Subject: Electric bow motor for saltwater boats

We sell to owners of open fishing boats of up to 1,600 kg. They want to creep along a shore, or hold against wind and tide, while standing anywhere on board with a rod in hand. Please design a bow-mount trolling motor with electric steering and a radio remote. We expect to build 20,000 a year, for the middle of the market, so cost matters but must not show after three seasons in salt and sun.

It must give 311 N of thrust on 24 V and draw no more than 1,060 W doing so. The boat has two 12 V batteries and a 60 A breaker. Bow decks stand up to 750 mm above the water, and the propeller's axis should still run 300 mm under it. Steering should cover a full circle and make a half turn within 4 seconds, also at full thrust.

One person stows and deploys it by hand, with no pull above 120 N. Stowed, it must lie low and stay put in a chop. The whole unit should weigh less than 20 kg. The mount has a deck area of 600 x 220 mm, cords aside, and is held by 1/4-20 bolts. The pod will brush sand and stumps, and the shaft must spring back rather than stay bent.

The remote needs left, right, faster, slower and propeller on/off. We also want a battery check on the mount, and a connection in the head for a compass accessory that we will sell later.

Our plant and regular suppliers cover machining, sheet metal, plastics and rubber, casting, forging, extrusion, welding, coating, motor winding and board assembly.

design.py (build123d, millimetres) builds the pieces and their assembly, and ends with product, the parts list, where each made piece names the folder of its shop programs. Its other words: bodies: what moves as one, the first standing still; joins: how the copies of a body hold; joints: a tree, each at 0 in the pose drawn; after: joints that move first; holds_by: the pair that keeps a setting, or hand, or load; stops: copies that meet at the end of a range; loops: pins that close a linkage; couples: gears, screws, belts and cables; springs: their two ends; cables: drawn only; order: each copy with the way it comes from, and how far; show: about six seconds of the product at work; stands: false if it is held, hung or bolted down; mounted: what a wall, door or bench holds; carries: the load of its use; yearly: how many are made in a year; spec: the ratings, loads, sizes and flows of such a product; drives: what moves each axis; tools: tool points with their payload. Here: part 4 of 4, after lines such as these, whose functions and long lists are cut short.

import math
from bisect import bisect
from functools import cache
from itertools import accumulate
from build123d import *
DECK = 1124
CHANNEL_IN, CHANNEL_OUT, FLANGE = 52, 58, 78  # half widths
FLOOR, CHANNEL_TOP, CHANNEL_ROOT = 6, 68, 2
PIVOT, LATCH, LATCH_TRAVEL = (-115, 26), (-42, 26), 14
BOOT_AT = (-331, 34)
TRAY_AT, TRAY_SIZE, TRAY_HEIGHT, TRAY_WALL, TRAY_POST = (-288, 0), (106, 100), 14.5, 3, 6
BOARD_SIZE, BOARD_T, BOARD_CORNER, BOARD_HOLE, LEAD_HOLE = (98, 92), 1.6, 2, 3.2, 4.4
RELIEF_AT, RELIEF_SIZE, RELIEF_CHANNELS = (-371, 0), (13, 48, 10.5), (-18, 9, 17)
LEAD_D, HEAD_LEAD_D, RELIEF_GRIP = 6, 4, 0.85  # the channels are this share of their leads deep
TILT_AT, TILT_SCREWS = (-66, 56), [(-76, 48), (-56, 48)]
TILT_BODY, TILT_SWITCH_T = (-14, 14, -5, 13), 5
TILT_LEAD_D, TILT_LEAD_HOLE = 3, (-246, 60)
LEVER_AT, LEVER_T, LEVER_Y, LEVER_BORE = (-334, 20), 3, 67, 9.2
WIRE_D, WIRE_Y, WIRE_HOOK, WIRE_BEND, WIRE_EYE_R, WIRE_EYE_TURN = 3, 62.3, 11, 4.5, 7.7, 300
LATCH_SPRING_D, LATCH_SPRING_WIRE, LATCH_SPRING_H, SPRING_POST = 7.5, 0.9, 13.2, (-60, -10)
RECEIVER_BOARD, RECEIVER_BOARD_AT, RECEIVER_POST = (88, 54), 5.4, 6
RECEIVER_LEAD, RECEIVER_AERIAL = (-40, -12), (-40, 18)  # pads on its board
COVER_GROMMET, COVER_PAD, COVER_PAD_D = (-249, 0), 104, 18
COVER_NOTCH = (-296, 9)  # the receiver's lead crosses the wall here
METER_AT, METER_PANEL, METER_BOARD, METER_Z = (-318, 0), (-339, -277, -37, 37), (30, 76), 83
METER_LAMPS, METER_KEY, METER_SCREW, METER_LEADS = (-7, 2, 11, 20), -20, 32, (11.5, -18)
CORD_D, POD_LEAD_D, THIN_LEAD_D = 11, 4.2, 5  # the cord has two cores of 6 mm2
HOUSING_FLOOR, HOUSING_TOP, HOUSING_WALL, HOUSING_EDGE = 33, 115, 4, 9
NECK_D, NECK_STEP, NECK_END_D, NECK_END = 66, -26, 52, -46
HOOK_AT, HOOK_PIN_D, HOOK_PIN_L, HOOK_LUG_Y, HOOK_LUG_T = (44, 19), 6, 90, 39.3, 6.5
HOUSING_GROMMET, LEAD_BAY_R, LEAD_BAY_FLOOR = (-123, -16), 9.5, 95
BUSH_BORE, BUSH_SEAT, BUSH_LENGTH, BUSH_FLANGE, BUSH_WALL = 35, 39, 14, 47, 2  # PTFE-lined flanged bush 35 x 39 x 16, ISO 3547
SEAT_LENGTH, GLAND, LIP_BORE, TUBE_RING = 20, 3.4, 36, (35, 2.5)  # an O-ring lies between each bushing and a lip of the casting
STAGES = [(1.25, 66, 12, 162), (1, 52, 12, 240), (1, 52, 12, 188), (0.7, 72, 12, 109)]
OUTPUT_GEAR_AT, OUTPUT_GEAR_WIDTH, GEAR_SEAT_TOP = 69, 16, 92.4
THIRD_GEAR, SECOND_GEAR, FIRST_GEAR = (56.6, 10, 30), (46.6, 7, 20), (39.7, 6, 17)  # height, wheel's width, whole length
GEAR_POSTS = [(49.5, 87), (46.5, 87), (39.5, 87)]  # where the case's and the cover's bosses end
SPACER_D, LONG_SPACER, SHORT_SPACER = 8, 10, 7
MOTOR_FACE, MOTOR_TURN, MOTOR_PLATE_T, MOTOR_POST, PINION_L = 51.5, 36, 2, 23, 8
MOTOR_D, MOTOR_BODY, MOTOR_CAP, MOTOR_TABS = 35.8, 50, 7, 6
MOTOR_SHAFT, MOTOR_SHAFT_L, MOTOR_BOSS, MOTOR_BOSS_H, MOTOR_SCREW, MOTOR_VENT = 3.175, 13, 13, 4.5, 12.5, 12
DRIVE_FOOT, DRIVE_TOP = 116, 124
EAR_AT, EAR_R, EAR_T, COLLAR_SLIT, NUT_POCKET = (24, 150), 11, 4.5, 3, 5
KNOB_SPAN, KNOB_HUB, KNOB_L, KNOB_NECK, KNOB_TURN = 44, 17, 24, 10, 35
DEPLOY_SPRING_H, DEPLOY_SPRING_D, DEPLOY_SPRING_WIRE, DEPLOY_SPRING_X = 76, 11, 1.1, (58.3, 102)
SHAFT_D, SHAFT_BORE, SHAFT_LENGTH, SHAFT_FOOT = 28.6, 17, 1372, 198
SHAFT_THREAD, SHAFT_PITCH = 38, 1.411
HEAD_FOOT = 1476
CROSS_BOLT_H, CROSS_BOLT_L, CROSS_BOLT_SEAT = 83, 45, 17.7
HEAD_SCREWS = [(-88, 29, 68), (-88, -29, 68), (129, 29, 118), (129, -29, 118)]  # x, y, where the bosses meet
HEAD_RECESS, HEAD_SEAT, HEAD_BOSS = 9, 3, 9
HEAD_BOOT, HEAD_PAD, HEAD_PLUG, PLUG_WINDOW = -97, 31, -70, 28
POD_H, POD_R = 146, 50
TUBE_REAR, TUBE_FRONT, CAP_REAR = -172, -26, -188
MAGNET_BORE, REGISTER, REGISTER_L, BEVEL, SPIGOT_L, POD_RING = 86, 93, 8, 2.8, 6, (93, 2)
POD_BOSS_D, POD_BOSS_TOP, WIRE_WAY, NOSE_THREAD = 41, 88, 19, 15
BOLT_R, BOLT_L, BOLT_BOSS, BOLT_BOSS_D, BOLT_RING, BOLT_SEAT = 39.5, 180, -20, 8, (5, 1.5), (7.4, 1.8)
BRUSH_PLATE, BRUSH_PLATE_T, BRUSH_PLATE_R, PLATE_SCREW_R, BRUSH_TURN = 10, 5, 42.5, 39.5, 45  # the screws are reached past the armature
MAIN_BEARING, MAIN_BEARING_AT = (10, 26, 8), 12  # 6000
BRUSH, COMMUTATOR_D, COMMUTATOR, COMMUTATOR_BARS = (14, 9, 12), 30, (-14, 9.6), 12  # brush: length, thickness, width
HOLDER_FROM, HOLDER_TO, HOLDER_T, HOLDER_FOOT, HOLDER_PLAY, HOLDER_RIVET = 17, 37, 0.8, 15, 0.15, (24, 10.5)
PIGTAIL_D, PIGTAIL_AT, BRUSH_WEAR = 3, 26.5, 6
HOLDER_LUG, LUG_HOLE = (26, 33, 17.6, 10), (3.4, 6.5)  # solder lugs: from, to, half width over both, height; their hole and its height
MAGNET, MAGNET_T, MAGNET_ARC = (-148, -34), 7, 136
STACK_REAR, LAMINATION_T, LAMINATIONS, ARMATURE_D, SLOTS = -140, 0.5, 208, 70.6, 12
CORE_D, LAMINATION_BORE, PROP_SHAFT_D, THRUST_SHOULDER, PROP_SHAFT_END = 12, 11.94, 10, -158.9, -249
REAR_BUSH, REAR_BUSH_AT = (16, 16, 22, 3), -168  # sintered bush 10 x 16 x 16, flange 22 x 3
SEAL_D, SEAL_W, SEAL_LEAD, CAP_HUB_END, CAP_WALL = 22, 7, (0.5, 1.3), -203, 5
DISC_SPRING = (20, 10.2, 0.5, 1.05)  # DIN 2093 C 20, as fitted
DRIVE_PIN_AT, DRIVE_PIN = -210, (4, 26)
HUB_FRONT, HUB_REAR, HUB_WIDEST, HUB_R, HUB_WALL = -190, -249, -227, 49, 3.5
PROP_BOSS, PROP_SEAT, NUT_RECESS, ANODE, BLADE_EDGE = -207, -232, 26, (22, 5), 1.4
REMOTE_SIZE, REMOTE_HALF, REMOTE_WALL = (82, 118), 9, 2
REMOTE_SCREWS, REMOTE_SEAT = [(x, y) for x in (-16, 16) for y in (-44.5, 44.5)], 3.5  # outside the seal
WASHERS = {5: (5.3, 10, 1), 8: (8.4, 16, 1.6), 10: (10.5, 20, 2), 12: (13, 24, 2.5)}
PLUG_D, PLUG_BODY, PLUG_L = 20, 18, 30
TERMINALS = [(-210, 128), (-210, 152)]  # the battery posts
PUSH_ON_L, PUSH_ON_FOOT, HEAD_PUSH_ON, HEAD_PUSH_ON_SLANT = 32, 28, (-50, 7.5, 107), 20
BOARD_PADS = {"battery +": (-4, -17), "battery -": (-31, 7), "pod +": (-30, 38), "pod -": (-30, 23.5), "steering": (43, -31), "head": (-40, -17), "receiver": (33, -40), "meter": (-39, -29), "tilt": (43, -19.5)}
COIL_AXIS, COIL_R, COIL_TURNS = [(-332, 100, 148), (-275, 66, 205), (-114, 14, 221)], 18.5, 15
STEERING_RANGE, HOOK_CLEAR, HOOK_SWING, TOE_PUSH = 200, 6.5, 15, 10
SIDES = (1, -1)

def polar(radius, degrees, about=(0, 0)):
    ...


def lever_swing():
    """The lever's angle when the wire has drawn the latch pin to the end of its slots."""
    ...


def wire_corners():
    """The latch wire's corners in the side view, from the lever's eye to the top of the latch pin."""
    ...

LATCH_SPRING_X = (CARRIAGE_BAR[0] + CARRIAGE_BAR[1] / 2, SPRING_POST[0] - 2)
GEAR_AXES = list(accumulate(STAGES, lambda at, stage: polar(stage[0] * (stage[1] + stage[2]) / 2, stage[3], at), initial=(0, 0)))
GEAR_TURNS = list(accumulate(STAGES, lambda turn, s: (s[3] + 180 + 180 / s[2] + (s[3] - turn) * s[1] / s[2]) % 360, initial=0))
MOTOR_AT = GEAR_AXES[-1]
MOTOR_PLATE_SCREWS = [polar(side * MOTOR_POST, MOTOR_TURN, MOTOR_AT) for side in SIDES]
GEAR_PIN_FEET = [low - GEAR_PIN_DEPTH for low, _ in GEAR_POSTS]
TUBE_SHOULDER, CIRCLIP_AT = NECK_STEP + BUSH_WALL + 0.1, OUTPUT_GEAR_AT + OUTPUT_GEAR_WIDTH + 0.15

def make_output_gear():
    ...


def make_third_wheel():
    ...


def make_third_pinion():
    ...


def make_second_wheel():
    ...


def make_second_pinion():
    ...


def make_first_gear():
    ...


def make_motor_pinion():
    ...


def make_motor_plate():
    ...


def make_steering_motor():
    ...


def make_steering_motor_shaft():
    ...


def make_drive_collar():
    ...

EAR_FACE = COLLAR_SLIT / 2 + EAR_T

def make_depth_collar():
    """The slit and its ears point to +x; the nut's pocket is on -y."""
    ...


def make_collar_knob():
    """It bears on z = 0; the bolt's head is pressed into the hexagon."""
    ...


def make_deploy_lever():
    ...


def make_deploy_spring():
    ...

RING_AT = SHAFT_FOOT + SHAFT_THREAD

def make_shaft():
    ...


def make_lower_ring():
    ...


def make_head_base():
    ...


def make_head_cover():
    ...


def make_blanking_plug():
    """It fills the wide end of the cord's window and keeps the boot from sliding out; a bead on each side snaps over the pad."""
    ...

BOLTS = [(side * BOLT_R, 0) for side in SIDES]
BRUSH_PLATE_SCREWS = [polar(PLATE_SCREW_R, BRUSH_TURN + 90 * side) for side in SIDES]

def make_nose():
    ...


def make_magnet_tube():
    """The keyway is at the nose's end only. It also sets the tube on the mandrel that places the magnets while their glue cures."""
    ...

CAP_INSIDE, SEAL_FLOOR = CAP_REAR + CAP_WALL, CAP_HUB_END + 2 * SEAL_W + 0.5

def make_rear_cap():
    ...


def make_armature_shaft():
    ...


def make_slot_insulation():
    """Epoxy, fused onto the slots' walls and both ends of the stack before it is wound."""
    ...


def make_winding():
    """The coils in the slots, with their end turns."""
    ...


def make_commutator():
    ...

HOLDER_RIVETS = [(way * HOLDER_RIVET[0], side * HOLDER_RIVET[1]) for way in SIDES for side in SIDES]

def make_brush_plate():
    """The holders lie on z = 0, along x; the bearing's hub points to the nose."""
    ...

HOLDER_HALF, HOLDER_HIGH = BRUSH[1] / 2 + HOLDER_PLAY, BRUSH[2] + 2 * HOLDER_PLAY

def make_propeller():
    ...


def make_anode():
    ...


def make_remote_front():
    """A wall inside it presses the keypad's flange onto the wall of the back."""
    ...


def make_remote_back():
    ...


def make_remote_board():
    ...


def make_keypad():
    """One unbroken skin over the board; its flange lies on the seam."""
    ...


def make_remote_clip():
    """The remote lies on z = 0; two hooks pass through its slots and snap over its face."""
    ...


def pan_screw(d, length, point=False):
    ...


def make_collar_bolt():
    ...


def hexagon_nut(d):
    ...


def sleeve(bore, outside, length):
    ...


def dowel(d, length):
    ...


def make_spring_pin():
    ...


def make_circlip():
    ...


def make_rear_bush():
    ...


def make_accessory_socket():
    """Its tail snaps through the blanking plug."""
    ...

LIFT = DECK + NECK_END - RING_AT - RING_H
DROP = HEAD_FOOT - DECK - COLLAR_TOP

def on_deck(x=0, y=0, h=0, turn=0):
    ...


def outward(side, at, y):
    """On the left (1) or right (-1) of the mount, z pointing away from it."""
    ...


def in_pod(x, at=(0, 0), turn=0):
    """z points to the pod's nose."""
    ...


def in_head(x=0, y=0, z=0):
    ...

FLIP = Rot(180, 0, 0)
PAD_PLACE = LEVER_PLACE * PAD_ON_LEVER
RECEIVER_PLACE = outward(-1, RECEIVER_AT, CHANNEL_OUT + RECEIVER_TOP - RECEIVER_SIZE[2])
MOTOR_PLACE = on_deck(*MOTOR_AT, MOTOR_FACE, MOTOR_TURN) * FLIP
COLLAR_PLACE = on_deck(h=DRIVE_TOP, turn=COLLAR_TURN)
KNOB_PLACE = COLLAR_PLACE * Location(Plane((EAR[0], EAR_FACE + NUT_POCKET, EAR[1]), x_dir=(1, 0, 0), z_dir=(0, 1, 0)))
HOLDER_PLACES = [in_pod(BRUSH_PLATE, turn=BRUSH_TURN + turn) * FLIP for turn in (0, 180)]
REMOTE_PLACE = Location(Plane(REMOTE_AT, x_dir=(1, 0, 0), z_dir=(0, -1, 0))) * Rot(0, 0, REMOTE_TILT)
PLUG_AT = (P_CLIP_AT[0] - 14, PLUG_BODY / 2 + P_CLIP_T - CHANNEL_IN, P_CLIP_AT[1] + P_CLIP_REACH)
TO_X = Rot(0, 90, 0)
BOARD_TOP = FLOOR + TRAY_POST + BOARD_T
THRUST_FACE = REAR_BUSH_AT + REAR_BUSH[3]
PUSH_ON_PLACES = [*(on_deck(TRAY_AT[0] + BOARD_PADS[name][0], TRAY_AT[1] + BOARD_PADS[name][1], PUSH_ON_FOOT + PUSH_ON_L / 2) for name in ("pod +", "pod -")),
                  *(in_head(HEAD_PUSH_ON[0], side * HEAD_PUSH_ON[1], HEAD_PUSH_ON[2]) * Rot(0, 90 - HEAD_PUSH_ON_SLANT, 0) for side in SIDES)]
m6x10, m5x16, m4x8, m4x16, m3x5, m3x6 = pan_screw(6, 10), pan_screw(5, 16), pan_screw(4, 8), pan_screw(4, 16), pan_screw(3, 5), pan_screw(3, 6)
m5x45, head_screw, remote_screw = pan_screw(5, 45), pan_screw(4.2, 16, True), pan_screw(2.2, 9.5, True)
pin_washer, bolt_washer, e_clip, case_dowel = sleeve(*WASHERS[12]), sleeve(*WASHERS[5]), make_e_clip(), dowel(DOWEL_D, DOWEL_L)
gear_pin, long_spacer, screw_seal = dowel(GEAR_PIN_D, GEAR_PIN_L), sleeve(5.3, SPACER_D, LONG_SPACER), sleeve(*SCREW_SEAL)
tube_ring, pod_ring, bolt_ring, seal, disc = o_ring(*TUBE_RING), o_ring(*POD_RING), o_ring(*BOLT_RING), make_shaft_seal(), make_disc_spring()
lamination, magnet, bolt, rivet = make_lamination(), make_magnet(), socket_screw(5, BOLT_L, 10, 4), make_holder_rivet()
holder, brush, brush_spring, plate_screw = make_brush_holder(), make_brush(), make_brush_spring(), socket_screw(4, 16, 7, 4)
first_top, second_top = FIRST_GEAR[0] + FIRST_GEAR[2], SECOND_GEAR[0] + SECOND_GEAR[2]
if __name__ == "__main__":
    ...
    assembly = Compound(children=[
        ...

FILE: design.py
        *[on_deck(h=floor + TUBE_RING[1] / 2) * tube_ring for floor in (NECK_STEP - BUSH_LENGTH - GLAND, HOUSING_TOP - SEAT_LENGTH + BUSH_LENGTH)],  # Tube seal
        on_deck(h=OUTPUT_GEAR_AT) * make_output_gear(),  # Output gear-1
        on_deck(h=CIRCLIP_AT, turn=90) * make_circlip(),  # Circlip-1
        on_deck(*GEAR_AXES[1], THIRD_GEAR[0], GEAR_TURNS[1]) * make_third_wheel(),  # Third wheel-1
        on_deck(*GEAR_AXES[1], THIRD_GEAR[0], GEAR_TURNS[1]) * make_third_pinion(),  # Third pinion-1
        on_deck(*GEAR_AXES[2], SECOND_GEAR[0], GEAR_TURNS[2]) * make_second_wheel(),  # Second wheel-1
        on_deck(*GEAR_AXES[2], SECOND_GEAR[0], GEAR_TURNS[2]) * make_second_pinion(),  # Second pinion-1
        on_deck(*GEAR_AXES[3], FIRST_GEAR[0], GEAR_TURNS[3]) * make_first_gear(),  # First gear-1
        on_deck(*MOTOR_AT, MOTOR_FACE - MOTOR_SHAFT_L, GEAR_TURNS[4]) * make_motor_pinion(),  # Motor pinion-1
        *[on_deck(*at, foot) * gear_pin for at, foot in zip(GEAR_AXES[1:], GEAR_PIN_FEET)],  # Gear pin
        on_deck(*GEAR_AXES[1], GEAR_POSTS[0][0]) * sleeve(5.3, SPACER_D, SHORT_SPACER),  # Short spacer-1
        *[on_deck(*GEAR_AXES[k], h) * long_spacer for k, top, count in ((2, second_top, 2), (3, first_top, 3)) for h in (top + n * LONG_SPACER for n in range(count))],  # Long spacer
        on_deck(*MOTOR_AT, MOTOR_FACE - MOTOR_PLATE_T, MOTOR_TURN) * make_motor_plate(),  # Motor plate-1
        MOTOR_PLACE * make_steering_motor(),  # Steering motor-1
        MOTOR_PLACE * make_steering_motor_shaft(),  # Steering motor shaft-1
        *[MOTOR_PLACE * Pos(side * MOTOR_SCREW, 0, MOTOR_PLATE_T) * m3x5 for side in SIDES],  # Motor screw
        *[on_deck(*at, MOTOR_FACE) * m4x8 for at in MOTOR_PLATE_SCREWS],  # Motor plate screw
        on_deck(h=DRIVE_FOOT) * make_drive_collar(),  # Drive collar-1
        on_deck() * make_deploy_lever(),  # Deploy lever-1
        outward(-1, HOOK_AT, -HOOK_PIN_L / 2) * make_spring_pin(),  # Deploy lever pin-1
        on_deck(DEPLOY_SPRING_X[0], 0, DEPLOY_SPRING_H) * TO_X * make_deploy_spring(),  # Deploy spring-1
        COLLAR_PLACE * make_depth_collar(),  # Depth collar-1
        KNOB_PLACE * Rot(0, 0, KNOB_TURN) * make_collar_knob(),  # Collar knob-1
        KNOB_PLACE * Pos(0, 0, KNOB_NECK) * Rot(0, 0, KNOB_TURN) * make_collar_bolt(),  # Collar bolt-1
        KNOB_PLACE * Pos(0, 0, -2 * EAR_FACE - NUT_POCKET) * FLIP * Rot(0, 0, 30) * hexagon_nut(6),  # Collar nut-1
        Pos(0, 0, SHAFT_FOOT) * make_shaft(),  # Shaft-1
        Pos(0, 0, RING_AT) * make_lower_ring(),  # Lower ring-1
        in_head() * make_head_base(),  # Head base-1
        in_head() * make_head_cover(),  # Head cover-1

        in_head(HEAD_PLUG, 0, HEAD_PAD) * make_blanking_plug(),  # Blanking plug-1
        in_head(HEAD_PLUG, 0, HEAD_PAD) * make_accessory_socket(),  # Accessory socket-1
        *[in_head(x, y, z - HEAD_SEAT) * FLIP * head_screw for x, y, z in HEAD_SCREWS],  # Head screw
        in_head(-CROSS_BOLT_SEAT, 0, CROSS_BOLT_H) * TO_X * FLIP * pan_screw(5, CROSS_BOLT_L),  # Cross bolt-1
        in_head(CROSS_BOLT_SEAT, 0, CROSS_BOLT_H) * TO_X * hexagon_nut(5),  # Cross bolt nut-1
        Pos(0, 0, POD_H) * make_nose(),  # Nose-1
        in_pod(TUBE_REAR) * make_magnet_tube(),  # Magnet tube-1
        *[in_pod(MAGNET[0], turn=side * 90 - MAGNET_ARC / 2) * magnet for side in SIDES],  # Magnet
        in_pod(0) * make_rear_cap(),  # Rear cap-1
        *[in_pod(x) * pod_ring for x in (TUBE_FRONT - POD_RING[1] / 2, TUBE_REAR + POD_RING[1] / 2)],  # Pod O-ring
        *[in_pod(CAP_REAR + BOLT_SEAT[1] / 2, at) * bolt_ring for at in BOLTS],  # Bolt O-ring
        *[in_pod(CAP_REAR, at) * FLIP * bolt_washer for at in BOLTS],  # Bolt washer
        *[in_pod(CAP_REAR - WASHERS[5][2], at) * FLIP * bolt for at in BOLTS],  # Through-bolt
        in_pod(REAR_BUSH_AT) * make_rear_bush(),  # Rear bush-1
        *[place * seal for place in (in_pod(SEAL_FLOOR - SEAL_W), in_pod(SEAL_FLOOR - SEAL_W) * FLIP)],  # Shaft seal
        in_pod(BRUSH_PLATE, turn=BRUSH_TURN) * make_brush_plate(),  # Brush plate-1
        *[in_pod(BRUSH_PLATE, at) * FLIP * plate_screw for at in BRUSH_PLATE_SCREWS],  # Brush plate screw
        *[place * holder for place in HOLDER_PLACES],  # Brush holder
        *[place * Pos(*at, HOLDER_T) * rivet for place in HOLDER_PLACES for at in HOLDER_RIVETS[:2]],  # Holder rivet
        *[place * brush for place in HOLDER_PLACES],  # Brush
        *[place * Pos(COMMUTATOR_D / 2 + BRUSH[0], 0, HOLDER_HIGH / 2) * TO_X * brush_spring for place in HOLDER_PLACES],  # Brush spring
        in_pod(MAIN_BEARING_AT) * sleeve(15.3, *MAIN_BEARING[1:]),  # Bearing outer ring-1
        in_pod(MAIN_BEARING_AT) * sleeve(MAIN_BEARING[0], 15.1, MAIN_BEARING[2]),  # Bearing inner ring-1
        in_pod(0) * make_armature_shaft(),  # Armature shaft-1
        *[in_pod(STACK_REAR + k * LAMINATION_T) * lamination for k in range(LAMINATIONS)],  # Lamination
        in_pod(STACK_REAR) * make_slot_insulation(),  # Slot insulation-1
        in_pod(STACK_REAR) * make_winding(),  # Winding-1
        in_pod(COMMUTATOR[0]) * make_commutator(),  # Commutator-1
        in_pod(THRUST_FACE) * sleeve(*WASHERS[10]),  # Nylon washer-1
        in_pod(THRUST_FACE + WASHERS[10][2]) * sleeve(*WASHERS[10]),  # Thrust washer-1
        *[place * disc for place in (in_pod(THRUST_SHOULDER - DISC_SPRING[3]), in_pod(THRUST_SHOULDER - DISC_SPRING[3]) * FLIP)],  # Disc spring
        Pos(DRIVE_PIN_AT, 0, POD_H - DRIVE_PIN[1] / 2) * dowel(*DRIVE_PIN),  # Drive pin-1
        Pos(0, 0, POD_H) * make_propeller(),  # Propeller-1
        in_pod(PROP_SEAT) * FLIP * make_anode(),  # Anode-1
        in_pod(PROP_SEAT - ANODE[1]) * FLIP * sleeve(*WASHERS[8]),  # Propeller washer-1
        in_pod(PROP_SEAT - ANODE[1] - WASHERS[8][2]) * FLIP * hexagon_nut(8),  # Propeller nut-1
        REMOTE_PLACE * make_remote_front(),  # Remote front-1
        REMOTE_PLACE * Rot(0, 180, 0) * make_remote_back(),  # Remote back-1
        REMOTE_PLACE * make_remote_board(),  # Remote board-1
        REMOTE_PLACE * make_keypad(),  # Keypad-1
        *[REMOTE_PLACE * Pos(*at, -REMOTE_SEAT) * FLIP * remote_screw for at in REMOTE_SCREWS],  # Remote screw
        REMOTE_PLACE * Pos(0, 0, -REMOTE_HALF) * make_remote_clip(),  # Remote clip-1
    ])


def copies(name, *numbers):
    return [f"{name}-{k}" for k in numbers]


def spot(at, y=0):
    return [at[0], y, DECK + at[1]]


def point(place, x=0, y=0, z=0):
    return list((place * Pos(x, y, z)).position)


def pointing(place, x=0, y=0, z=1):
    return list((place * Pos(x, y, z)).position - place.position)


def put(names, way=None, travel=40, **more):
    return {"put": [names] if isinstance(names, str) else names, **({"from": way, "travel": travel} if way else {}), **more}


def group(name, *steps):
    return {"group": name, "steps": list(steps)}


def both_sides(name, left, right, travel=40):
    return [put(copies(name, *left), LEFT, travel), put(copies(name, *right), RIGHT, travel)]


def lead(d, finish, *stations):
    """Each station is a body, a place counted from the deck, and the lead's direction there."""
    return {"d": d, "finish": finish, "through": [[body, [x, y, DECK + h], list(Vector(way).normalized())] for body, (x, y, h), way in stations]}


def pad(name, above=0):
    return TRAY_AT[0] + BOARD_PADS[name][0], TRAY_AT[1] + BOARD_PADS[name][1], BOARD_TOP + above


def receiver_pad(at, above=0):
    """On the back of the board, which faces the side plate."""
    x, y, z = point(RECEIVER_PLACE, at[0], -at[1], RECEIVER_BOARD_AT + BOARD_T + above)
    return x, y, z - DECK


def station(body, place, at, way):
    """A station that is given in a piece's own coordinates."""
    x, y, z = point(place, *at)
    return body, (x, y, z - DECK), pointing(place, *way)


def push_on_end(body, k, end, way=1):
    return station(body, PUSH_ON_PLACES[k], (0, 0, end * PUSH_ON_L / 2), (0, 0, way))


def solder_lug(k, side, way):
    return station("shaft", HOLDER_PLACES[k], (sum(HOLDER_LUG[:2]) / 2, side * (HOLDER_LUG[2] - HOLDER_T / 2), LUG_HOLE[1]), way)


def coil(radius, stations):
    """Stations of a lead that winds about the coiled cord's axis."""
    a, b, c = (Vector(p) for p in COIL_AXIS)

    def at(t):
        along = ((b - a) * (1 - t) + (c - b) * t).normalized()
        side = along.cross(Vector(0, 0, 1)).normalized()
        turn = 2 * math.pi * COIL_TURNS * t
        return a * (1 - t) ** 2 + b * (2 * t * (1 - t)) + c * t**2 + (side.cross(along) * math.cos(turn) + side * math.sin(turn)) * radius

    return [("mount", tuple(at(k / stations)), tuple(at(k / stations + 1e-5) - at(k / stations))) for k in range(stations + 1)]


UP, DOWN, FORE, AFT, LEFT, RIGHT = [0, 0, 1], [0, 0, -1], [1, 0, 0], [-1, 0, 0], [0, 1, 0], [0, -1, 0]
HEAD_H, POD_BELOW = HEAD_FOOT - DECK, POD_H - DECK
STACK = copies("Lamination", *range(1, LAMINATIONS + 1))
FACE, KNOB_WAY = pointing(REMOTE_PLACE), pointing(KNOB_PLACE)
WHITE, BLACK, WHITE_COAT, STAINLESS = "#eef0f5 plastic", "black plastic", "#eef0f5 paint", "stainless steel"

MADE = {
    "Base channel": ("aluminium 6063-T6", "aluminium"), "Right side plate": ("ASA", WHITE), "Left side plate": ("ASA", WHITE), "Centre cover": ("ASA", WHITE),
    "Right pod rest": ("PA6-GF30", BLACK), "Left pod rest": ("PA6-GF30", BLACK), "Strain relief": ("PA6-GF30", BLACK), "Board tray": ("aluminium A380", "aluminium"),
    "Main board": ("FR4", "green"), "Meter board": ("FR4", "green"), "Receiver board": ("FR4", "green"), "Remote board": ("FR4", "green"),
    "Meter keys": ("silicone", "clear"), "Receiver case": ("ABS", BLACK), "Cord boot": ("TPU", "black rubber"),
    "Pivot pin": ("stainless steel 316", STAINLESS), "Latch pin": ("stainless steel 316", STAINLESS), "Latch spring": ("stainless steel 304", STAINLESS), "Latch carriage": ("acetal (POM)", BLACK),
    "Latch wire": ("stainless steel 316", STAINLESS), "Wire retainer": ("PA6-GF30", BLACK), "Lever bush": ("brass C360", "brass"),
    "Release lever": ("stainless steel 316", STAINLESS), "Lever pad": ("PA6-GF30", BLACK),
    "Steering case": ("aluminium A380", WHITE_COAT), "Steering cover": ("aluminium A380", WHITE_COAT), "Case gasket": ("rubber NBR", "black rubber"),
    "Output tube": ("stainless steel 316", STAINLESS),
    "Output gear": ("sintered steel", "steel"), "Third wheel": ("sintered steel", "steel"), "Second wheel": ("sintered steel", "steel"),
    "Third pinion": ("case-hardening steel 16MnCr5", "steel"), "Second pinion": ("case-hardening steel 16MnCr5", "steel"), "First gear": ("acetal (POM)", "white plastic"),
    "Motor pinion": ("sintered steel", "steel"), "Motor plate": ("galvanised steel DX51D", "zinc steel"),
    "Drive collar": ("PA6-GF30", BLACK), "Depth collar": ("PA6-GF30", BLACK), "Collar knob": ("PA6-GF30", BLACK), "Deploy lever": ("PA6-GF30", BLACK), "Deploy spring": ("stainless steel 304", STAINLESS),
    "Lower ring": ("PA6-GF30", BLACK), "Head base": ("ASA", WHITE), "Head cover": ("ASA", WHITE), "Blanking plug": ("TPU", BLACK),
    "Nose": ("aluminium A380", WHITE_COAT), "Magnet tube": ("mild steel S235", WHITE_COAT), "Rear cap": ("aluminium A380", WHITE_COAT),
    "Brush plate": ("PBT-GF30", BLACK), "Brush holder": ("brass C260", "brass"), "Brush spring": ("stainless steel 304", STAINLESS),
    "Armature shaft": ("stainless steel 316", STAINLESS), "Lamination": ("electrical steel M400-50A", "steel"), "Propeller": ("PA6-GF30", BLACK), "Anode": ("zinc", "zinc"),
    "Remote front": ("ASA", "#2b2d31 plastic"), "Remote back": ("ASA", "#2b2d31 plastic"), "Keypad": ("silicone", "light grey rubber"), "Remote clip": ("PA6", BLACK),
}
STANDARD = {  # every machine screw without a lock nut has a patch of thread locker, which is left out
    "Side plate screw": "ISO7045 M6x10", "Pod rest screw": "ISO7045 M6x10", "Lever screw": "ISO7045 M6x20", "Retainer screw": "ISO7045 M4x16", "Spring post": "ISO7045 M4x16",
    "Spring post nut": "ISO4032 M4", "Board screw": "ISO7045 M3x6", "Tray screw": "ISO7045 M4x8", "Strain relief screw": "ISO7045 M5x16", "Meter screw": "TAPPING 2.9x9.5", "Receiver screw": "TAPPING 2.9x16",
    "Plug clip screw": "ISO7045 M5x16", "Plug clip nut": "ISO7040 M5", "Tilt switch screw": "ISO7045 M3x10", "E-clip": "DIN6799 9", "Case screw": "ISO7045 M5x45", "Motor screw": "ISO7045 M3x5", "Motor plate screw": "ISO7045 M4x8",
    "Collar bolt": "ISO4017 M6x35", "Collar nut": "ISO4032 M6", "Head screw": "TAPPING 4.2x16", "Cross bolt": "ISO7045 M5x45",
    "Cross bolt nut": "ISO7040 M5", "Bolt washer": "ISO7089 M5", "Brush plate screw": "ISO4762 M4x16", "Holder rivet": "RIVET 3x5.8",
    "Thrust washer": "ISO7089 M10", "Drive pin": "ISO2338 4x26",
    "Propeller washer": "ISO7089 M8", "Propeller nut": "ISO7040 M8", "Remote screw": "TAPPING 2.2x9.5",
}
STEERING_MOTOR = "small brushed DC motor 540, 24 V, 7000 rpm"
RESIN = {"bought": "two-part polyurethane potting resin", "material": "polyurethane resin", "finish": BLACK}
BOUGHT = {
    "Shaft": {"bought": "pultruded glass-fibre tube 28.6 x 17 x 1372, 40 GPa, 600 MPa, threaded and cross-drilled by its supplier", "material": "pultruded glass-fibre composite (GFRP)", "finish": WHITE, "grams": 1110,
              "threads": [{"male": True, "d": SHAFT_D, "pitch": SHAFT_PITCH, "from": [0, 0, 0], "to": [0, 0, SHAFT_THREAD]}]},
    **{f"Bearing {ring} ring": {"bought": "BEARING 6000", "material": "bearing steel 100Cr6, 62 HRC", "finish": "ground steel"} for ring in ("outer", "inner")},
    "Tube bushing": {"bought": "flanged composite bush 35 x 39 x 16, flange 47", "material": "mild steel strip with sintered bronze and PTFE lining", "finish": "tin-plated steel", "grams": 36},
    "Pivot bush": {"bought": "flanged plain bush 12 x 14 x 9, flange 20, plastic", "material": "filled PA6 with solid lubricant", "finish": "dark grey plastic", "grams": 0.8},
    "Tube liner": {"bought": "slit acetal guide ring for a 1-1/8 in rod, 1.5 x 19", "material": "acetal (POM)", "finish": BLACK, "grams": 3.7, "flexible": True},
    "Main potting": {**RESIN, "grams": 95},
    "Receiver potting": {**RESIN, "grams": 40},
    "Slot insulation": {"bought": "fusion-bonded epoxy powder for armature slots, class F", "material": "epoxy resin", "finish": "blue plastic", "grams": 28},
    "Push-on terminal": {"bought": "insulated push-on tab and receptacle, 9.5 mm, 6 mm2, 50 A", "material": "brass", "finish": "yellow plastic", "grams": 5},
    "Case screw seal": {"bought": "self-centring bonded sealing washer M5, stainless with an NBR lip", "material": "stainless steel 316", "finish": STAINLESS, "grams": 0.3},
    "Pin washer": {"bought": "NYLON M12"},
    "Nylon washer": {"bought": "NYLON M10"},
    "Tube seal": {"bought": "ORING 35x2.5", "material": "rubber NBR"},
    "Pod O-ring": {"bought": "ORING 93x2", "material": "rubber NBR"},
    "Bolt O-ring": {"bought": "ORING 5x1.5", "material": "rubber NBR"},
    "Grommet": {"bought": "push-in sealing grommet, 8 mm hole, 5 mm cable, 1.5 mm panel", "material": "rubber EPDM", "finish": "black rubber", "grams": 0.5, "flexible": True},
    "Battery terminal": {"bought": "tinned copper ring terminal 3/8 in, 6 mm2, 60 A", "material": "copper", "finish": "tin", "grams": 9},
    "Control plug": {"bought": "sealed keyed round plug and socket, 7 pins, 30 V 2 A", "material": "PA6", "finish": "grey plastic", "grams": 28},
    "Accessory socket": {"bought": "capped keyed round socket, 6 pins, 30 V 2 A", "material": "PA6", "finish": "grey plastic", "grams": 5},
    "Tilt switch": {"bought": "sealed omnipolar Hall switch 28 x 18 x 5, 5 V, open collector, two M3 screws, with lead", "material": "PA6", "finish": BLACK, "grams": 4},
    "Tilt magnet": {"bought": "samarium-cobalt disc magnet 10 x 3", "material": "samarium cobalt", "finish": "steel", "grams": 1.9},
    "Plug clip": {"bought": "black nylon cable clamp for an 18 mm bundle, one M5 screw", "material": "PA6", "finish": BLACK, "grams": 1.8},
    "Through-bolt": {"bought": "stainless motor through-bolt, 5 mm, 180 long, socket head", "material": "stainless steel 316", "finish": STAINLESS, "grams": 30,
                     "threads": [{"male": True, "d": 5, "pitch": 0.8, "from": [0, 0, -BOLT_L], "to": [0, 0, 25 - BOLT_L]}]},
    "Gap pad": {"bought": "self-adhesive thermal gap pad 30 x 30 x 1, 3 W/mK", "material": "silicone", "finish": "grey rubber", "grams": 2.6},
    "Gear pin": {"bought": "hardened dowel pin 5 m6 x 60, steel, ISO 8734", "material": "hardened steel, 60 HRC", "finish": "ground steel", "grams": 9.2},
    "Case dowel": {"bought": "hardened dowel pin 5 m6 x 16, steel, ISO 8734", "material": "hardened steel, 60 HRC", "finish": "ground steel", "grams": 2.5},
    "Deploy lever pin": {"bought": "stainless slotted spring pin ISO 8752 6 x 90, heavy duty", "material": "stainless spring steel 301", "finish": STAINLESS, "grams": 12.1},
    "Circlip": {"bought": "shaft circlip DIN 471 40 x 1.75, groove 37.5 x 1.85", "material": "spring steel", "finish": "blackened spring steel", "grams": 6, "flexible": True},
    "Short spacer": {"bought": "nylon spacer sleeve 8 x 5.3 x 7", "material": "PA6", "finish": "white plastic", "grams": 0.2},
    "Long spacer": {"bought": "nylon spacer sleeve 8 x 5.3 x 10", "material": "PA6", "finish": "white plastic", "grams": 0.3},
    "Steering motor": {"bought": STEERING_MOTOR, "material": "steel", "finish": "zinc steel", "grams": 158.4,
                       "threads": [{"male": False, "d": 3, "pitch": 0.5, "from": [side * MOTOR_SCREW, 0, 0], "to": [side * MOTOR_SCREW, 0, -4]} for side in SIDES]},
    "Steering motor shaft": {"bought": STEERING_MOTOR, "material": "steel", "finish": "steel", "grams": 1},
    "Magnet": {"bought": "ferrite arc magnet, grade Y30H-1, 86 x 72 x 114, 136 degrees", "material": "ferrite", "finish": "dark grey", "grams": 365},
    "Winding": {"bought": "enamelled copper wire, two of 1.4 mm in hand, class H, 17 conductors a slot, 24 V 45 A winding", "material": "copper", "finish": "copper", "grams": 1045},
    "Commutator": {"bought": "moulded commutator 30 x 12, 12 bars, 50 A", "material": "copper", "finish": "copper", "grams": 70},
    "Brush": {"bought": "copper-graphite motor brush 9 x 12 x 14 with lead, 50 A", "material": "copper graphite", "finish": "dark brown", "grams": 8},
    "Rear bush": {"bought": "flanged sintered bush 10 x 16 x 16, flange 22 x 3", "material": "sintered bronze SINT-A50, oil-soaked", "finish": "bronze", "grams": 16.5},
    "Shaft seal": {"bought": "rotary shaft seal 10 x 22 x 7, type A, nbr", "material": "rubber NBR", "finish": "black rubber", "grams": 4.6},
    "Disc spring": {"bought": "disc spring DIN 2093 C, 20 x 10.2 x 0.5, 254 N", "material": "spring steel", "finish": "blackened steel", "grams": 0.9, "flexible": True},
}
PLANNED_THREADS = {
    "Nose": [{"male": False, "d": SHAFT_D, "pitch": SHAFT_PITCH, "from": [0, 0, POD_BOSS_TOP], "to": [0, 0, SHAFT_FOOT - POD_H]}],
}

# The main board's 70 A relay feeds the pod rail and the steering rail. It closes only on the right polarity, and while the controller holds it in.
# 24 V pod rail, 44 A at full thrust and 53 A at the limit that its shunt sets: pulse-width stage -> push-on terminals -> coiled cord -> push-on terminals in the head -> shaft leads -> lugs and pigtails -> brushes.
# 24 V steering rail, behind a 5 A fuse, 1.3 A running and 2.9 A at its limit: the main board's bridge -> steering lead -> steering motor.
# 5 V, 65 mA from a regulator behind a diode and a 1 A fuse: controller, tilt lead -> tilt switch, meter leads -> meter board, control lead and plug -> receiver, thin cord -> accessory socket.
# 3 V from a CR2032: the remote. Its propeller key stops the pod, and so does the tilt switch when it loses its magnet; the relay drops if current still flows then. There is no brake, encoder or stop button.
RELIEF_H, HEAD_LEAD_H = (FLOOR + d * RELIEF_GRIP / 2 for d in (LEAD_D, HEAD_LEAD_D))
POLES = (("red rubber", 1), ("black rubber", -1))
CABLES = [
    *[lead(LEAD_D, finish, ("mount", (x - 32, y, 4.5), AFT), ("mount", (-390 - far, y, 3), AFT), ("mount", (-412 - far, y - 22, 3), RIGHT), ("mount", (-412 - far, channel + 20, 4), RIGHT),
           ("mount", (-392 - far, channel, RELIEF_H), FORE), ("mount", (RELIEF_AT[0] + 6, channel, RELIEF_H), FORE), ("mount", (-350, channel, 25), (0.3, 0, 1)),
           ("mount", (pad(name)[0] - 17, (channel + 3 * pad(name)[1]) / 4, 46), (1, -0.3, 0)), ("mount", pad(name, 14), DOWN), ("mount", pad(name), DOWN))
      for finish, (x, y), channel, far, name in (("black rubber", TERMINALS[0], RELIEF_CHANNELS[2], 0, "battery -"), ("red rubber", TERMINALS[1], RELIEF_CHANNELS[1], 7, "battery +"))],
    lead(CORD_D, "black rubber", ("mount", (BOOT_AT[0], CHANNEL_IN - 6, BOOT_AT[1]), LEFT), ("mount", (BOOT_AT[0], CHANNEL_OUT + 68, BOOT_AT[1]), LEFT), ("mount", (-354, 162, 72), (-0.3, 0, 1)), ("mount", (-360, 140, 135), (0.1, -0.5, 1)),
         *coil(COIL_R, 6 * COIL_TURNS), ("shaft", (-108, 0, HEAD_H - 75), (0.3, 0, 1)), ("shaft", (HEAD_BOOT, 0, HEAD_H - 36), UP), ("shaft", (HEAD_BOOT, 0, HEAD_H + 44), UP)),
    *[lead(POD_LEAD_D, finish, ("mount", pad(name), UP), push_on_end("mount", k, -1)) for k, ((finish, _), name) in enumerate(zip(POLES, ("pod +", "pod -")))],
    *[lead(POD_LEAD_D, finish, ("mount", (BOOT_AT[0] - side * 2.3, CHANNEL_IN - 6, BOOT_AT[1]), RIGHT), ("mount", (-344, 28 + 5 * side, 54), (-0.1, 0, 1)), ("mount", (-331, 30 + 7 * side, 73), FORE), push_on_end("mount", k, 1, -1))
      for k, (finish, side) in enumerate(POLES)],
    lead(HEAD_LEAD_D, "black rubber", ("mount", pad("head"), UP), ("mount", pad("head", 16), UP), ("mount", (-340, RELIEF_CHANNELS[0], 42), AFT), ("mount", (-352, RELIEF_CHANNELS[0], 22), (-0.1, 0, -1)),
         ("mount", (RELIEF_AT[0] + 6, RELIEF_CHANNELS[0], HEAD_LEAD_H), AFT), ("mount", (-398, RELIEF_CHANNELS[0], HEAD_LEAD_H), AFT),
         ("mount", (-413, -3, 12), LEFT), ("mount", (-415, 40, 12), LEFT), ("mount", (-415, 160, 9), LEFT), ("mount", (-375, 215, 3), FORE), ("mount", (-40, 215, 3), FORE), ("mount", (-20, 195, 3), RIGHT), ("mount", (-40, 175, 3), AFT),
         ("mount", (-275, 175, 3), AFT), ("mount", (-330, 155, 70), (-0.2, -0.2, 1)), *coil(0, 4), ("shaft", (-88, 0, HEAD_H - 60), (0.2, 0, 1)), ("shaft", (HEAD_PLUG, 0, HEAD_H + HEAD_PAD - 2), (0.15, 0, 1))),
    *[lead(POD_LEAD_D, finish, ("shaft", (HEAD_BOOT, side * 2.3, HEAD_H + 44), UP), ("shaft", (HEAD_BOOT + 4, side * 4, HEAD_H + 74), (0.3, 0, 1)), push_on_end("shaft", 2 + k, -1)) for k, (finish, side) in enumerate(POLES)],
    *[lead(POD_LEAD_D, finish, push_on_end("shaft", 2 + k, 1), ("shaft", (-16, side * 6.5, HEAD_H + 116), FORE), ("shaft", (0, side * 5.8, HEAD_H + 99), DOWN), ("shaft", (0, side * 5.8, POD_BELOW + 46), DOWN), *end)
      for k, ((finish, side), end) in enumerate(zip(POLES, ([solder_lug(0, -1, (-1, 0.5, -0.3))],
                                                            [("shaft", (0, -8, POD_BELOW + 35), (0, -0.6, -1)), ("shaft", (0, -26, POD_BELOW + 15), (0, -0.5, -1)), solder_lug(1, 1, (0.7, -0.6, -0.3))])))],
    *[lead(PIGTAIL_D, "copper", station("shaft", HOLDER_PLACES[k], (PIGTAIL_AT, 0, HOLDER_HIGH - HOLDER_PLAY), UP), station("shaft", HOLDER_PLACES[k], (PIGTAIL_AT, side * 6, 21), (0, side, 0)),
           station("shaft", HOLDER_PLACES[k], (PIGTAIL_AT + 2, side * 12, 13), DOWN), solder_lug(k, side, (0, side, -0.3))) for k, side in enumerate(SIDES)],
    lead(THIN_LEAD_D, "black rubber", ("mount", pad("steering"), UP), ("mount", pad("steering", 22), UP), ("mount", (*COVER_GROMMET, COVER_PAD - 12), UP), ("mount", (*COVER_GROMMET, COVER_PAD + 6), UP),
         ("mount", (-236, -2, 151), (1, 0, 1)), ("mount", (-190, -8, 166), FORE), ("housing", (-136, -15, 146), (0.7, 0, -1)), ("housing", (*HOUSING_GROMMET, LEAD_BAY_FLOOR + 8), DOWN), ("housing", (*HOUSING_GROMMET, LEAD_BAY_FLOOR - 7), DOWN)),
    *[lead(1.2, finish, ("housing", (HOUSING_GROMMET[0] + side * 0.7, HOUSING_GROMMET[1], LEAD_BAY_FLOOR - 7), DOWN), ("housing", (-125 + side * 0.7, -6, 82), LEFT), ("housing", (-126 + side * 0.7, 3, 94), UP),
           ("housing", (-120, 4 + side, 106.5), FORE), ("housing", (*polar(side * MOTOR_D * 0.33, MOTOR_TURN, MOTOR_AT), MOTOR_FACE + MOTOR_BODY + MOTOR_TABS - 1), (1, 0.3 + 0.3 * side, 0)))
      for finish, side in (("white plastic", 1), ("black plastic", -1))],
    lead(THIN_LEAD_D, "black rubber", ("mount", pad("receiver"), UP), ("mount", pad("receiver", 28), UP), ("mount", (PLUG_AT[0] + PLUG_L, *PLUG_AT[1:]), AFT)),
    lead(TILT_LEAD_D, "black rubber", ("mount", pad("tilt"), UP), ("mount", pad("tilt", 16), UP), ("mount", (TILT_LEAD_HOLE[0], 2, 58), (0, 1, 0.2)),
         ("mount", (TILT_LEAD_HOLE[0], CHANNEL_IN - 4, TILT_LEAD_HOLE[1]), LEFT), ("mount", (TILT_LEAD_HOLE[0], CHANNEL_OUT + 2, TILT_LEAD_HOLE[1]), LEFT), ("mount", (-232, 71, 60), FORE),
         ("mount", (-150, 62, 58), FORE), ("mount", (TILT_AT[0] + TILT_BODY[0], CHANNEL_OUT + TILT_SWITCH_T / 2, TILT_AT[1]), FORE)),
    # The loops in the receiver's lead and the meter's leads let the side plate and the centre cover stand 110 off while they are plugged in
    lead(THIN_LEAD_D, "black rubber", ("mount", (PLUG_AT[0] - PLUG_L, *PLUG_AT[1:]), AFT), ("mount", (-346, -22, 58), LEFT), ("mount", (-326, -2, 60), FORE), ("mount", (-296, 20, 62), (1, 0.5, 0)), ("mount", (-268, 2, 66), RIGHT),
         ("mount", (-290, -34, 72), (-0.6, -1, 0)), ("mount", (COVER_NOTCH[0], -55, CHANNEL_TOP + 4), RIGHT), ("mount", (-292, -72, 65), (0.6, -1, -0.6)), ("mount", (-274, -79.5, 61), FORE),
         ("mount", (-261, -79, 62), FORE), ("mount", receiver_pad(RECEIVER_LEAD, 2), (1, 0.6, 0))),
    lead(1.5, "yellow plastic", ("mount", receiver_pad(RECEIVER_AERIAL), RIGHT), ("mount", (-260, -79, 34), AFT), ("mount", (-284, -80, 24), DOWN), ("mount", (-270, -80, 11), FORE), ("mount", (-164, -80, 11), FORE)),
    *[lead(1.3, finish, ("mount", (pad("meter")[0] + off, pad("meter")[1], BOARD_TOP), UP), ("mount", (pad("meter")[0] + off, pad("meter")[1], 32), UP), ("mount", (-305, -20 + off, 52), FORE), ("mount", (-256, -12 + off, 56), (1, 0, 0.4)),
           ("mount", (-258, -14 + off, 78), AFT), ("mount", (-298, METER_LEADS[1] + off, 76), AFT), ("mount", (METER_AT[0] + METER_LEADS[0], METER_LEADS[1] + 2 * off, METER_Z), UP))
      for finish, off in (("black plastic", -2), ("red plastic", 0), ("blue plastic", 2))],
]

product = {
    "name": "Saltwater bow-mount trolling motor, 24 V, 311 N",
    "yearly": 20000,
    "pieces": {
        **{name: {"folder": name.lower().replace(" ", "_"), "material": material, "finish": finish, **({"threads": PLANNED_THREADS[name]} if name in PLANNED_THREADS else {})} for name, (material, finish) in MADE.items()},
        **{name: {"bought": standard, "material": "stainless steel 316", "finish": STAINLESS} for name, standard in STANDARD.items()},
        **BOUGHT,
    },
    "bodies": {
        "mount": ["Base channel-1"],
        "lever": ["Release lever-1", "Lever pad-1"],
        "wire": ["Latch wire-1"],
        "latch": ["Latch carriage-1", "Latch pin-1", *copies("Pin washer", 3, 4), *copies("E-clip", 3, 4)],
        "housing": ["Steering case-1", "Tilt magnet-1", "Steering cover-1", "Case gasket-1", "Grommet-2", *copies("Case screw", 1, 2, 3, 4), *copies("Case screw seal", 1, 2, 3, 4), *copies("Tube bushing", 1, 2), *copies("Pivot bush", 1, 2), *copies("Tube seal", 1, 2), *copies("Gear pin", 1, 2, 3), "Short spacer-1",
                    *copies("Case dowel", 1, 2), *copies("Long spacer", 1, 2, 3, 4, 5), "Motor plate-1", "Steering motor-1", *copies("Motor screw", 1, 2), *copies("Motor plate screw", 1, 2), "Deploy lever pin-1", "Deploy spring-1"],
        "deploy lever": ["Deploy lever-1"],
        "output tube": ["Output tube-1", *copies("Tube liner", 1, 2), "Output gear-1", "Circlip-1", "Drive collar-1"],
        "third gear": ["Third pinion-1", "Third wheel-1"], "second gear": ["Second pinion-1", "Second wheel-1"], "first gear": ["First gear-1"],
        "steering rotor": ["Steering motor shaft-1", "Motor pinion-1"],
        "collar": ["Depth collar-1", "Collar knob-1", "Collar bolt-1", "Collar nut-1"],
        "shaft": ["Shaft-1", "Lower ring-1", "Head base-1", "Head cover-1", "Blanking plug-1", "Accessory socket-1", "Cord boot-2", *copies("Push-on terminal", 3, 4), *copies("Head screw", 1, 2, 3, 4), "Cross bolt-1", "Cross bolt nut-1", "Nose-1", "Magnet tube-1", "Rear cap-1",
                  "Rear bush-1", "Brush plate-1", "Bearing outer ring-1", *copies("Holder rivet", 1, 2, 3, 4),
                  *(copy for name in ("Magnet", "Pod O-ring", "Bolt O-ring", "Bolt washer", "Through-bolt", "Shaft seal", "Brush plate screw", "Brush holder", "Brush", "Brush spring") for copy in copies(name, 1, 2))],
        "armature": ["Armature shaft-1", *STACK, "Slot insulation-1", "Winding-1", "Commutator-1", "Bearing inner ring-1", "Nylon washer-1", "Thrust washer-1", *copies("Disc spring", 1, 2), "Drive pin-1", "Propeller-1", "Anode-1", "Propeller washer-1", "Propeller nut-1"],
    },
    "joins": [
        ["Lever pad-1", "Release lever-1", "overmould"], ["Tube bushing-1", "Steering case-1", "press"], ["Tube bushing-2", "Steering cover-1", "press"],
        *[[pin, "Steering case-1", "press"] for pin in (*copies("Gear pin", 1, 2, 3), *copies("Case dowel", 1, 2), *copies("Pivot bush", 1, 2), "Deploy lever pin-1")],
        ["Third wheel-1", "Third pinion-1", "press"], ["Second wheel-1", "Second pinion-1", "press"],
        ["Motor pinion-1", "Steering motor shaft-1", "press"], ["Drive collar-1", "Output tube-1", "press"], ["Collar bolt-1", "Collar knob-1", "press"],
        ["Tilt magnet-1", "Steering case-1", "glue"], ["Shaft-1", "Nose-1", "glue"], ["Lower ring-1", "Shaft-1", "glue"], ["Blanking plug-1", "Head base-1", "snap"], ["Accessory socket-1", "Blanking plug-1", "snap"], *[[magnet, "Magnet tube-1", "glue"] for magnet in copies("Magnet", 1, 2)],
        *[[part, "Rear cap-1", "press"] for part in ("Rear bush-1", *copies("Shaft seal", 1, 2))], ["Bearing outer ring-1", "Brush plate-1", "press"],
        *[[part, "Armature shaft-1", "press"] for part in (*STACK, "Commutator-1")], ["Remote clip-1", "Remote front-1", "snap"],
        ["Grommet-1", "Centre cover-1", "snap"], ["Grommet-2", "Steering cover-1", "snap"], ["Cord boot-2", "Head base-1", "snap"], ["Plug clip-1", "Control plug-1", "clamp"],
        ["Slot insulation-1", STACK[0], "glue"], ["Winding-1", "Slot insulation-1", "linked"],  # wound in the coated slots, and varnished
        ["Gap pad-1", "Board tray-1", "glue"], *[["Main potting-1", part, "glue"] for part in ("Board tray-1", "Main board-1")], *[["Receiver potting-1", part, "glue"] for part in ("Receiver case-1", "Receiver board-1")],
    ],
    "joints": [
        {"name": "release", "type": "hinge", "on": "mount", "moves": "lever", "at": spot(LEVER_AT, -LEVER_Y), "axis": RIGHT, "range": [0, lever_swing()]},
        {"name": "wire", "type": "hinge", "on": "lever", "moves": "wire", "at": spot(wire_corners()[0], -LEVER_Y), "axis": RIGHT},
        {"name": "latch", "type": "slide", "on": "mount", "moves": "latch", "at": spot(LATCH), "axis": AFT, "range": [0, LATCH_TRAVEL]},
        {"name": "stow", "type": "hinge", "on": "mount", "moves": "housing", "at": spot(PIVOT), "axis": RIGHT, "range": [0, 90], "after": {"release": lever_swing(), "steering": -90, "lift": 600}, "holds_by": ["Latch pin-1", "Steering case-1"]},  # the pin holds it at 0; at 90 the pod's weight on the rests and the hook do
        {"name": "hook", "type": "hinge", "on": "housing", "moves": "deploy lever", "at": spot(HOOK_AT), "axis": RIGHT, "range": [0, HOOK_SWING]},
        {"name": "steering", "type": "hinge", "on": "housing", "moves": "output tube", "at": [0, 0, DECK], "axis": UP, "range": [-STEERING_RANGE, STEERING_RANGE]},  # only the cord's wrap ends it
        *[{"name": body, "type": "hinge", "on": "housing", "moves": body, "at": [*at, DECK + MOTOR_FACE], "axis": UP} for body, at in zip(("third gear", "second gear", "first gear", "steering rotor"), GEAR_AXES[1:])],
        {"name": "lift", "type": "slide", "on": "output tube", "moves": "collar", "at": [0, 0, DECK + DRIVE_TOP], "axis": UP, "range": [0, LIFT], "after": {"steering": -90, "hook": HOOK_CLEAR}, "holds_by": ["Deploy lever-1", "Lower ring-1"]},  # its weight seats it on the dogs, and the hook holds it stowed. Off the dogs the shaft also turns freely
        {"name": "depth", "type": "slide", "on": "collar", "moves": "shaft", "at": [0, 0, DECK + EAR_AT[1]], "axis": UP, "range": [-DROP, LIFT], "after": {"steering": -90, "hook": HOOK_CLEAR}, "holds_by": ["Depth collar-1", "Shaft-1"]},
        {"name": "propeller", "type": "hinge", "on": "shaft", "moves": "armature", "at": [STACK_REAR, 0, POD_H], "axis": FORE},
    ],
    "loops": [{"between": ["wire", "latch"], "at": spot(LATCH, -WIRE_Y), "axis": RIGHT}],
    "stops": [
        {"joint": "latch", "at": 0, "between": ["Latch pin-1", "Base channel-1"]}, {"joint": "latch", "at": LATCH_TRAVEL, "between": ["Latch pin-1", "Base channel-1"]},
        {"joint": "stow", "at": 0, "between": ["Steering case-1", "Base channel-1"]}, {"joint": "stow", "at": 90, "between": ["Steering cover-1", "Base channel-1"]},
        {"joint": "hook", "at": 0, "between": ["Deploy lever-1", "Steering case-1"]}, {"joint": "hook", "at": HOOK_SWING, "between": ["Deploy lever-1", "Steering case-1"]},
        {"joint": "lift", "at": 0, "between": ["Depth collar-1", "Drive collar-1"]}, {"joint": "lift", "at": LIFT, "between": ["Lower ring-1", "Steering case-1"]},
        {"joint": "depth", "at": -DROP, "between": ["Head base-1", "Depth collar-1"]}, {"joint": "depth", "at": LIFT, "between": ["Lower ring-1", "Steering case-1"]},
    ],
    "couples": [{"follows": follows, "drive": drive, "ratio": -wheel / pinion, "between": between} for (_, wheel, pinion, _), follows, drive, between in zip(
        STAGES, ("third gear", "second gear", "first gear", "steering rotor"), ("steering", "third gear", "second gear", "first gear"),
        (["Third pinion-1", "Output gear-1"], ["Second pinion-1", "Third wheel-1"], ["First gear-1", "Second wheel-1"], ["Motor pinion-1", "First gear-1"]))],
    "springs": [
        {"copy": "Latch spring-1", "from": ["latch", spot((LATCH_SPRING_X[0], LATCH_SPRING_H), SPRING_POST[1])], "to": ["mount", spot((LATCH_SPRING_X[1], LATCH_SPRING_H), SPRING_POST[1])]},
        {"copy": "Deploy spring-1", "from": ["housing", spot((DEPLOY_SPRING_X[0], DEPLOY_SPRING_H))], "to": ["deploy lever", spot((DEPLOY_SPRING_X[1], DEPLOY_SPRING_H))]},
    ],
    "drives": [  # steering: 0.035 N m at 6200 rpm through 620 to 1 at 72 % (greased), limited to 2.9 A; its bushings take 10 N m at full thrust; propeller: 44 A at 0.105 N m an ampere, 53 A at its limit
        {"joint": "steering", "by": ["Steering motor-1", "Steering motor shaft-1"], "rated": 15, "peak": 39, "speed": 60, "brake": False},
        {"joint": "propeller", "by": ["Magnet tube-1", "Winding-1"], "rated": 4.5, "peak": 5.4, "speed": 10200, "brake": False},
    ],
    "tools": [{"on": "Propeller-1", "at": [HUB_WIDEST, 0, POD_H], "payload_kg": 31.7}],
    "carries": [{"on": ["Propeller-1"], "newtons": 311, "way": FORE}],
    "cables": CABLES,
    "order": [
        group("stack", put(STACK[0]), *[put(sheet, FORE, 5) for sheet in STACK[1:]]),  # the die stacks and locks the sheets
        group("brush gear", put("Brush plate-1"), put(["Bearing outer ring-1", "Bearing inner ring-1"], AFT), put(copies("Brush", 1, 2), AFT), put(copies("Brush spring", 1, 2), AFT), put(copies("Brush holder", 1, 2), AFT),
              put(copies("Holder rivet", 1, 2, 3, 4), AFT)),
        group("armature", put("Armature shaft-1"), put("@stack", AFT, 220), put("Slot insulation-1", in_place="poured"), put("Commutator-1", FORE, 50), put("Winding-1", in_place="wound"),
              put("@brush gear", FORE),  # in the open, with the brushes drawn back by their pigtails
              put("Disc spring-1", AFT, 100), put("Disc spring-2", AFT, 100), put("Thrust washer-1", AFT, 100), put("Nylon washer-1", AFT, 100)),
        group("field", put("Magnet tube-1"), put(copies("Magnet", 1, 2), AFT, 140)),
        group("cap", put("Rear cap-1"), put("Rear bush-1", FORE), put("Shaft seal-1", AFT), put("Shaft seal-2", AFT), put("Pod O-ring-2", FORE)),
        group("pod", put("Nose-1"), put("@armature", AFT, 70), put(copies("Brush plate screw", 1, 2), AFT, 200), put("Pod O-ring-1", AFT, 240), put("@field", AFT, 240), put("@cap", AFT, 100),
              put(copies("Bolt O-ring", 1, 2), AFT), put(copies("Bolt washer", 1, 2), AFT), put(copies("Through-bolt", 1, 2), AFT, 200), put("Shaft-1", UP, 50), put("Lower ring-1", UP, SHAFT_LENGTH)),
        group("tube", put("Output tube-1"), put("Tube liner-1", DOWN, 25), put("Tube liner-2", UP, 32), put("Output gear-1", UP, 60), put("Circlip-1", UP, 45)),
        group("second gear", put("Second pinion-1"), put("Second wheel-1", DOWN)), group("third gear", put("Third pinion-1"), put("Third wheel-1", DOWN)),
        group("steering motor", put(["Steering motor-1", "Steering motor shaft-1"]), put("Motor pinion-1", DOWN), put("Motor plate-1", DOWN), put(copies("Motor screw", 1, 2), DOWN)),
        group("steering cover", put("Steering cover-1"), put("Tube seal-2", DOWN, 70), put("Tube bushing-2", DOWN, 70), put("Grommet-2", UP)),
        group("steering", put("Steering case-1"), put("Tilt magnet-1", LEFT), *both_sides("Pivot bush", (1,), (2,)), put("Tube seal-1", UP, 120), put("Tube bushing-1", UP, 120), put(copies("Gear pin", 1, 2, 3), UP, 70), put(copies("Case dowel", 1, 2), UP),
              put("First gear-1", UP, 70), put("Short spacer-1", UP, 70), put("@second gear", UP, 70),
              put("@third gear", UP, 60), put(copies("Long spacer", 1, 3), UP, 50), put(copies("Long spacer", 2, 4), UP), put("Long spacer-5", UP), put("@steering motor", UP, 70), put(copies("Motor plate screw", 1, 2), UP, 70), put("@tube", UP, 150),
              put("Case gasket-1", UP, 80), put("@steering cover", UP, 80), put(copies("Case screw seal", 1, 2, 3, 4), DOWN, 90), put(copies("Case screw", 1, 2, 3, 4), DOWN, 90), put("Drive collar-1", UP), put("Deploy spring-1", FORE), put("Deploy lever-1", FORE, 170), put("Deploy lever pin-1", RIGHT, 100)),
        group("lever", put("Release lever-1"), put("Lever pad-1", pointing(PAD_PLACE))),  # the pad is moulded in place, not pushed on
        group("knob", put("Collar knob-1"), put("Collar bolt-1", KNOB_WAY, 50)),

        group("collar", put("Depth collar-1"), put("Collar nut-1", [-v for v in KNOB_WAY]), put("@knob", KNOB_WAY)),
        group("plug", put("Control plug-1"), put("Plug clip-1", FORE)),
        group("centre cover", put("Centre cover-1"), put("Grommet-1", UP), put("Meter keys-1", DOWN), put("Meter board-1", DOWN), put(copies("Meter screw", 1, 2), DOWN)),
        group("controller", put("Board tray-1"), put("Gap pad-1", UP), put("Main board-1", UP), put(copies("Board screw", 1, 2, 3, 4), UP, 60), put("Main potting-1", in_place="poured")),
        group("receiver", put("Receiver case-1"), put("Receiver board-1", RIGHT), put("Receiver potting-1", in_place="poured")),
        group("right side", put("Right side plate-1"), put("@receiver", LEFT), put(copies("Receiver screw", 1, 2), LEFT)),
        group("remote", put("Remote front-1"), *[put(part, [-v for v in FACE]) for part in ("Keypad-1", "Remote board-1", "Remote back-1", copies("Remote screw", 1, 2, 3, 4), "Remote clip-1")]),
        put("Base channel-1"), put("Latch carriage-1", UP, 80), put("Spring post nut-1", UP, 70), put("Spring post-1", UP, 80), put("Latch spring-1", UP, 70),
        put("@steering", UP, 170), put("Pivot pin-1", RIGHT, 150), put("Latch pin-1", RIGHT, 160),
        *both_sides("Pin washer", (1, 3), (2, 4)), put("Latch wire-1", RIGHT), put(copies("E-clip", 1, 2, 3, 4), AFT, 20),
        put("Wire retainer-1", RIGHT), put("Retainer screw-1", RIGHT), put("Lever bush-1", RIGHT), put("@lever", RIGHT), put("Lever screw-1", RIGHT),
        put("Left pod rest-1", LEFT), put("Right pod rest-1", RIGHT), *both_sides("Pod rest screw", (1, 2), (3, 4)),
        put("@pod", DOWN, 560), put("@collar", UP, 340), put("Head base-1", UP, 110), put("Cross bolt-1", AFT, 60), put("Cross bolt nut-1", FORE, 25),
        put("Cord boot-2", path=[[HEAD_PLUG - HEAD_BOOT, 0, 0], [0, 0, -30]]), put("Blanking plug-1", DOWN), put("Accessory socket-1", UP, 70), put(copies("Push-on terminal", 3, 4), UP), put("Head cover-1", UP, 70), put(copies("Head screw", 1, 2, 3, 4), DOWN, 70),
        put("@controller", UP, 80), put(copies("Tray screw", 1, 2, 3, 4), UP, 80), put("Cord boot-1", UP, 60), put(copies("Push-on terminal", 1, 2), UP, 50), put("Strain relief-1", UP, 70), put("Strain relief screw-1", UP, 70),
        put("Tilt switch-1", LEFT), put(copies("Tilt switch screw", 1, 2), LEFT), put("@plug", UP, 60), put("Plug clip screw-1", RIGHT), put("Plug clip nut-1", LEFT, 16),
        put("@centre cover", UP, 110), put("Left side plate-1", LEFT, 90), put("@right side", RIGHT, 60), *both_sides("Side plate screw", (1, 2), (3, 4)),
        put("Drive pin-1", UP, 60), put("Propeller-1", AFT, 70), put("Anode-1", AFT), put("Propeller washer-1", AFT), put("Propeller nut-1", AFT), put(copies("Battery terminal", 1, 2), UP), put("@remote", UP, 60),
    ],
    "show": [
        {"move": {"propeller": -1080, "steering": 60}, "seconds": 1.1, "steady": True},
        {"move": {"propeller": -2880, "steering": -150}, "seconds": 1.7, "steady": True},
        {"move": {"steering": -90, "release": lever_swing()}, "seconds": 0.5},
        {"move": {"lift": 600, "stow": 90, "hook": HOOK_CLEAR}, "seconds": 1.8},
        {"move": {"lift": LIFT, "release": 0}, "seconds": 0.5},
        {"move": {"hook": 0}, "seconds": 0.3},
        {"move": {"hook": HOOK_CLEAR}, "seconds": 0.3},
        {"move": {"hook": HOOK_SWING, "lift": LIFT - TOE_PUSH}, "seconds": 0.4},
    ],
    "stands": False,
    "mounted": ["Base channel-1", "Remote clip-1"],
    "spec": {"size": [None, None, 1630], "grams": 17500, "volts": 24, "watts": 1060,
             "loads": [{"on": "Propeller-1", "newtons": 311, "way": FORE}, {"joint": "steering", "newton_metres": 15}, {"joint": "propeller", "newton_metres": 4.5}]},
}
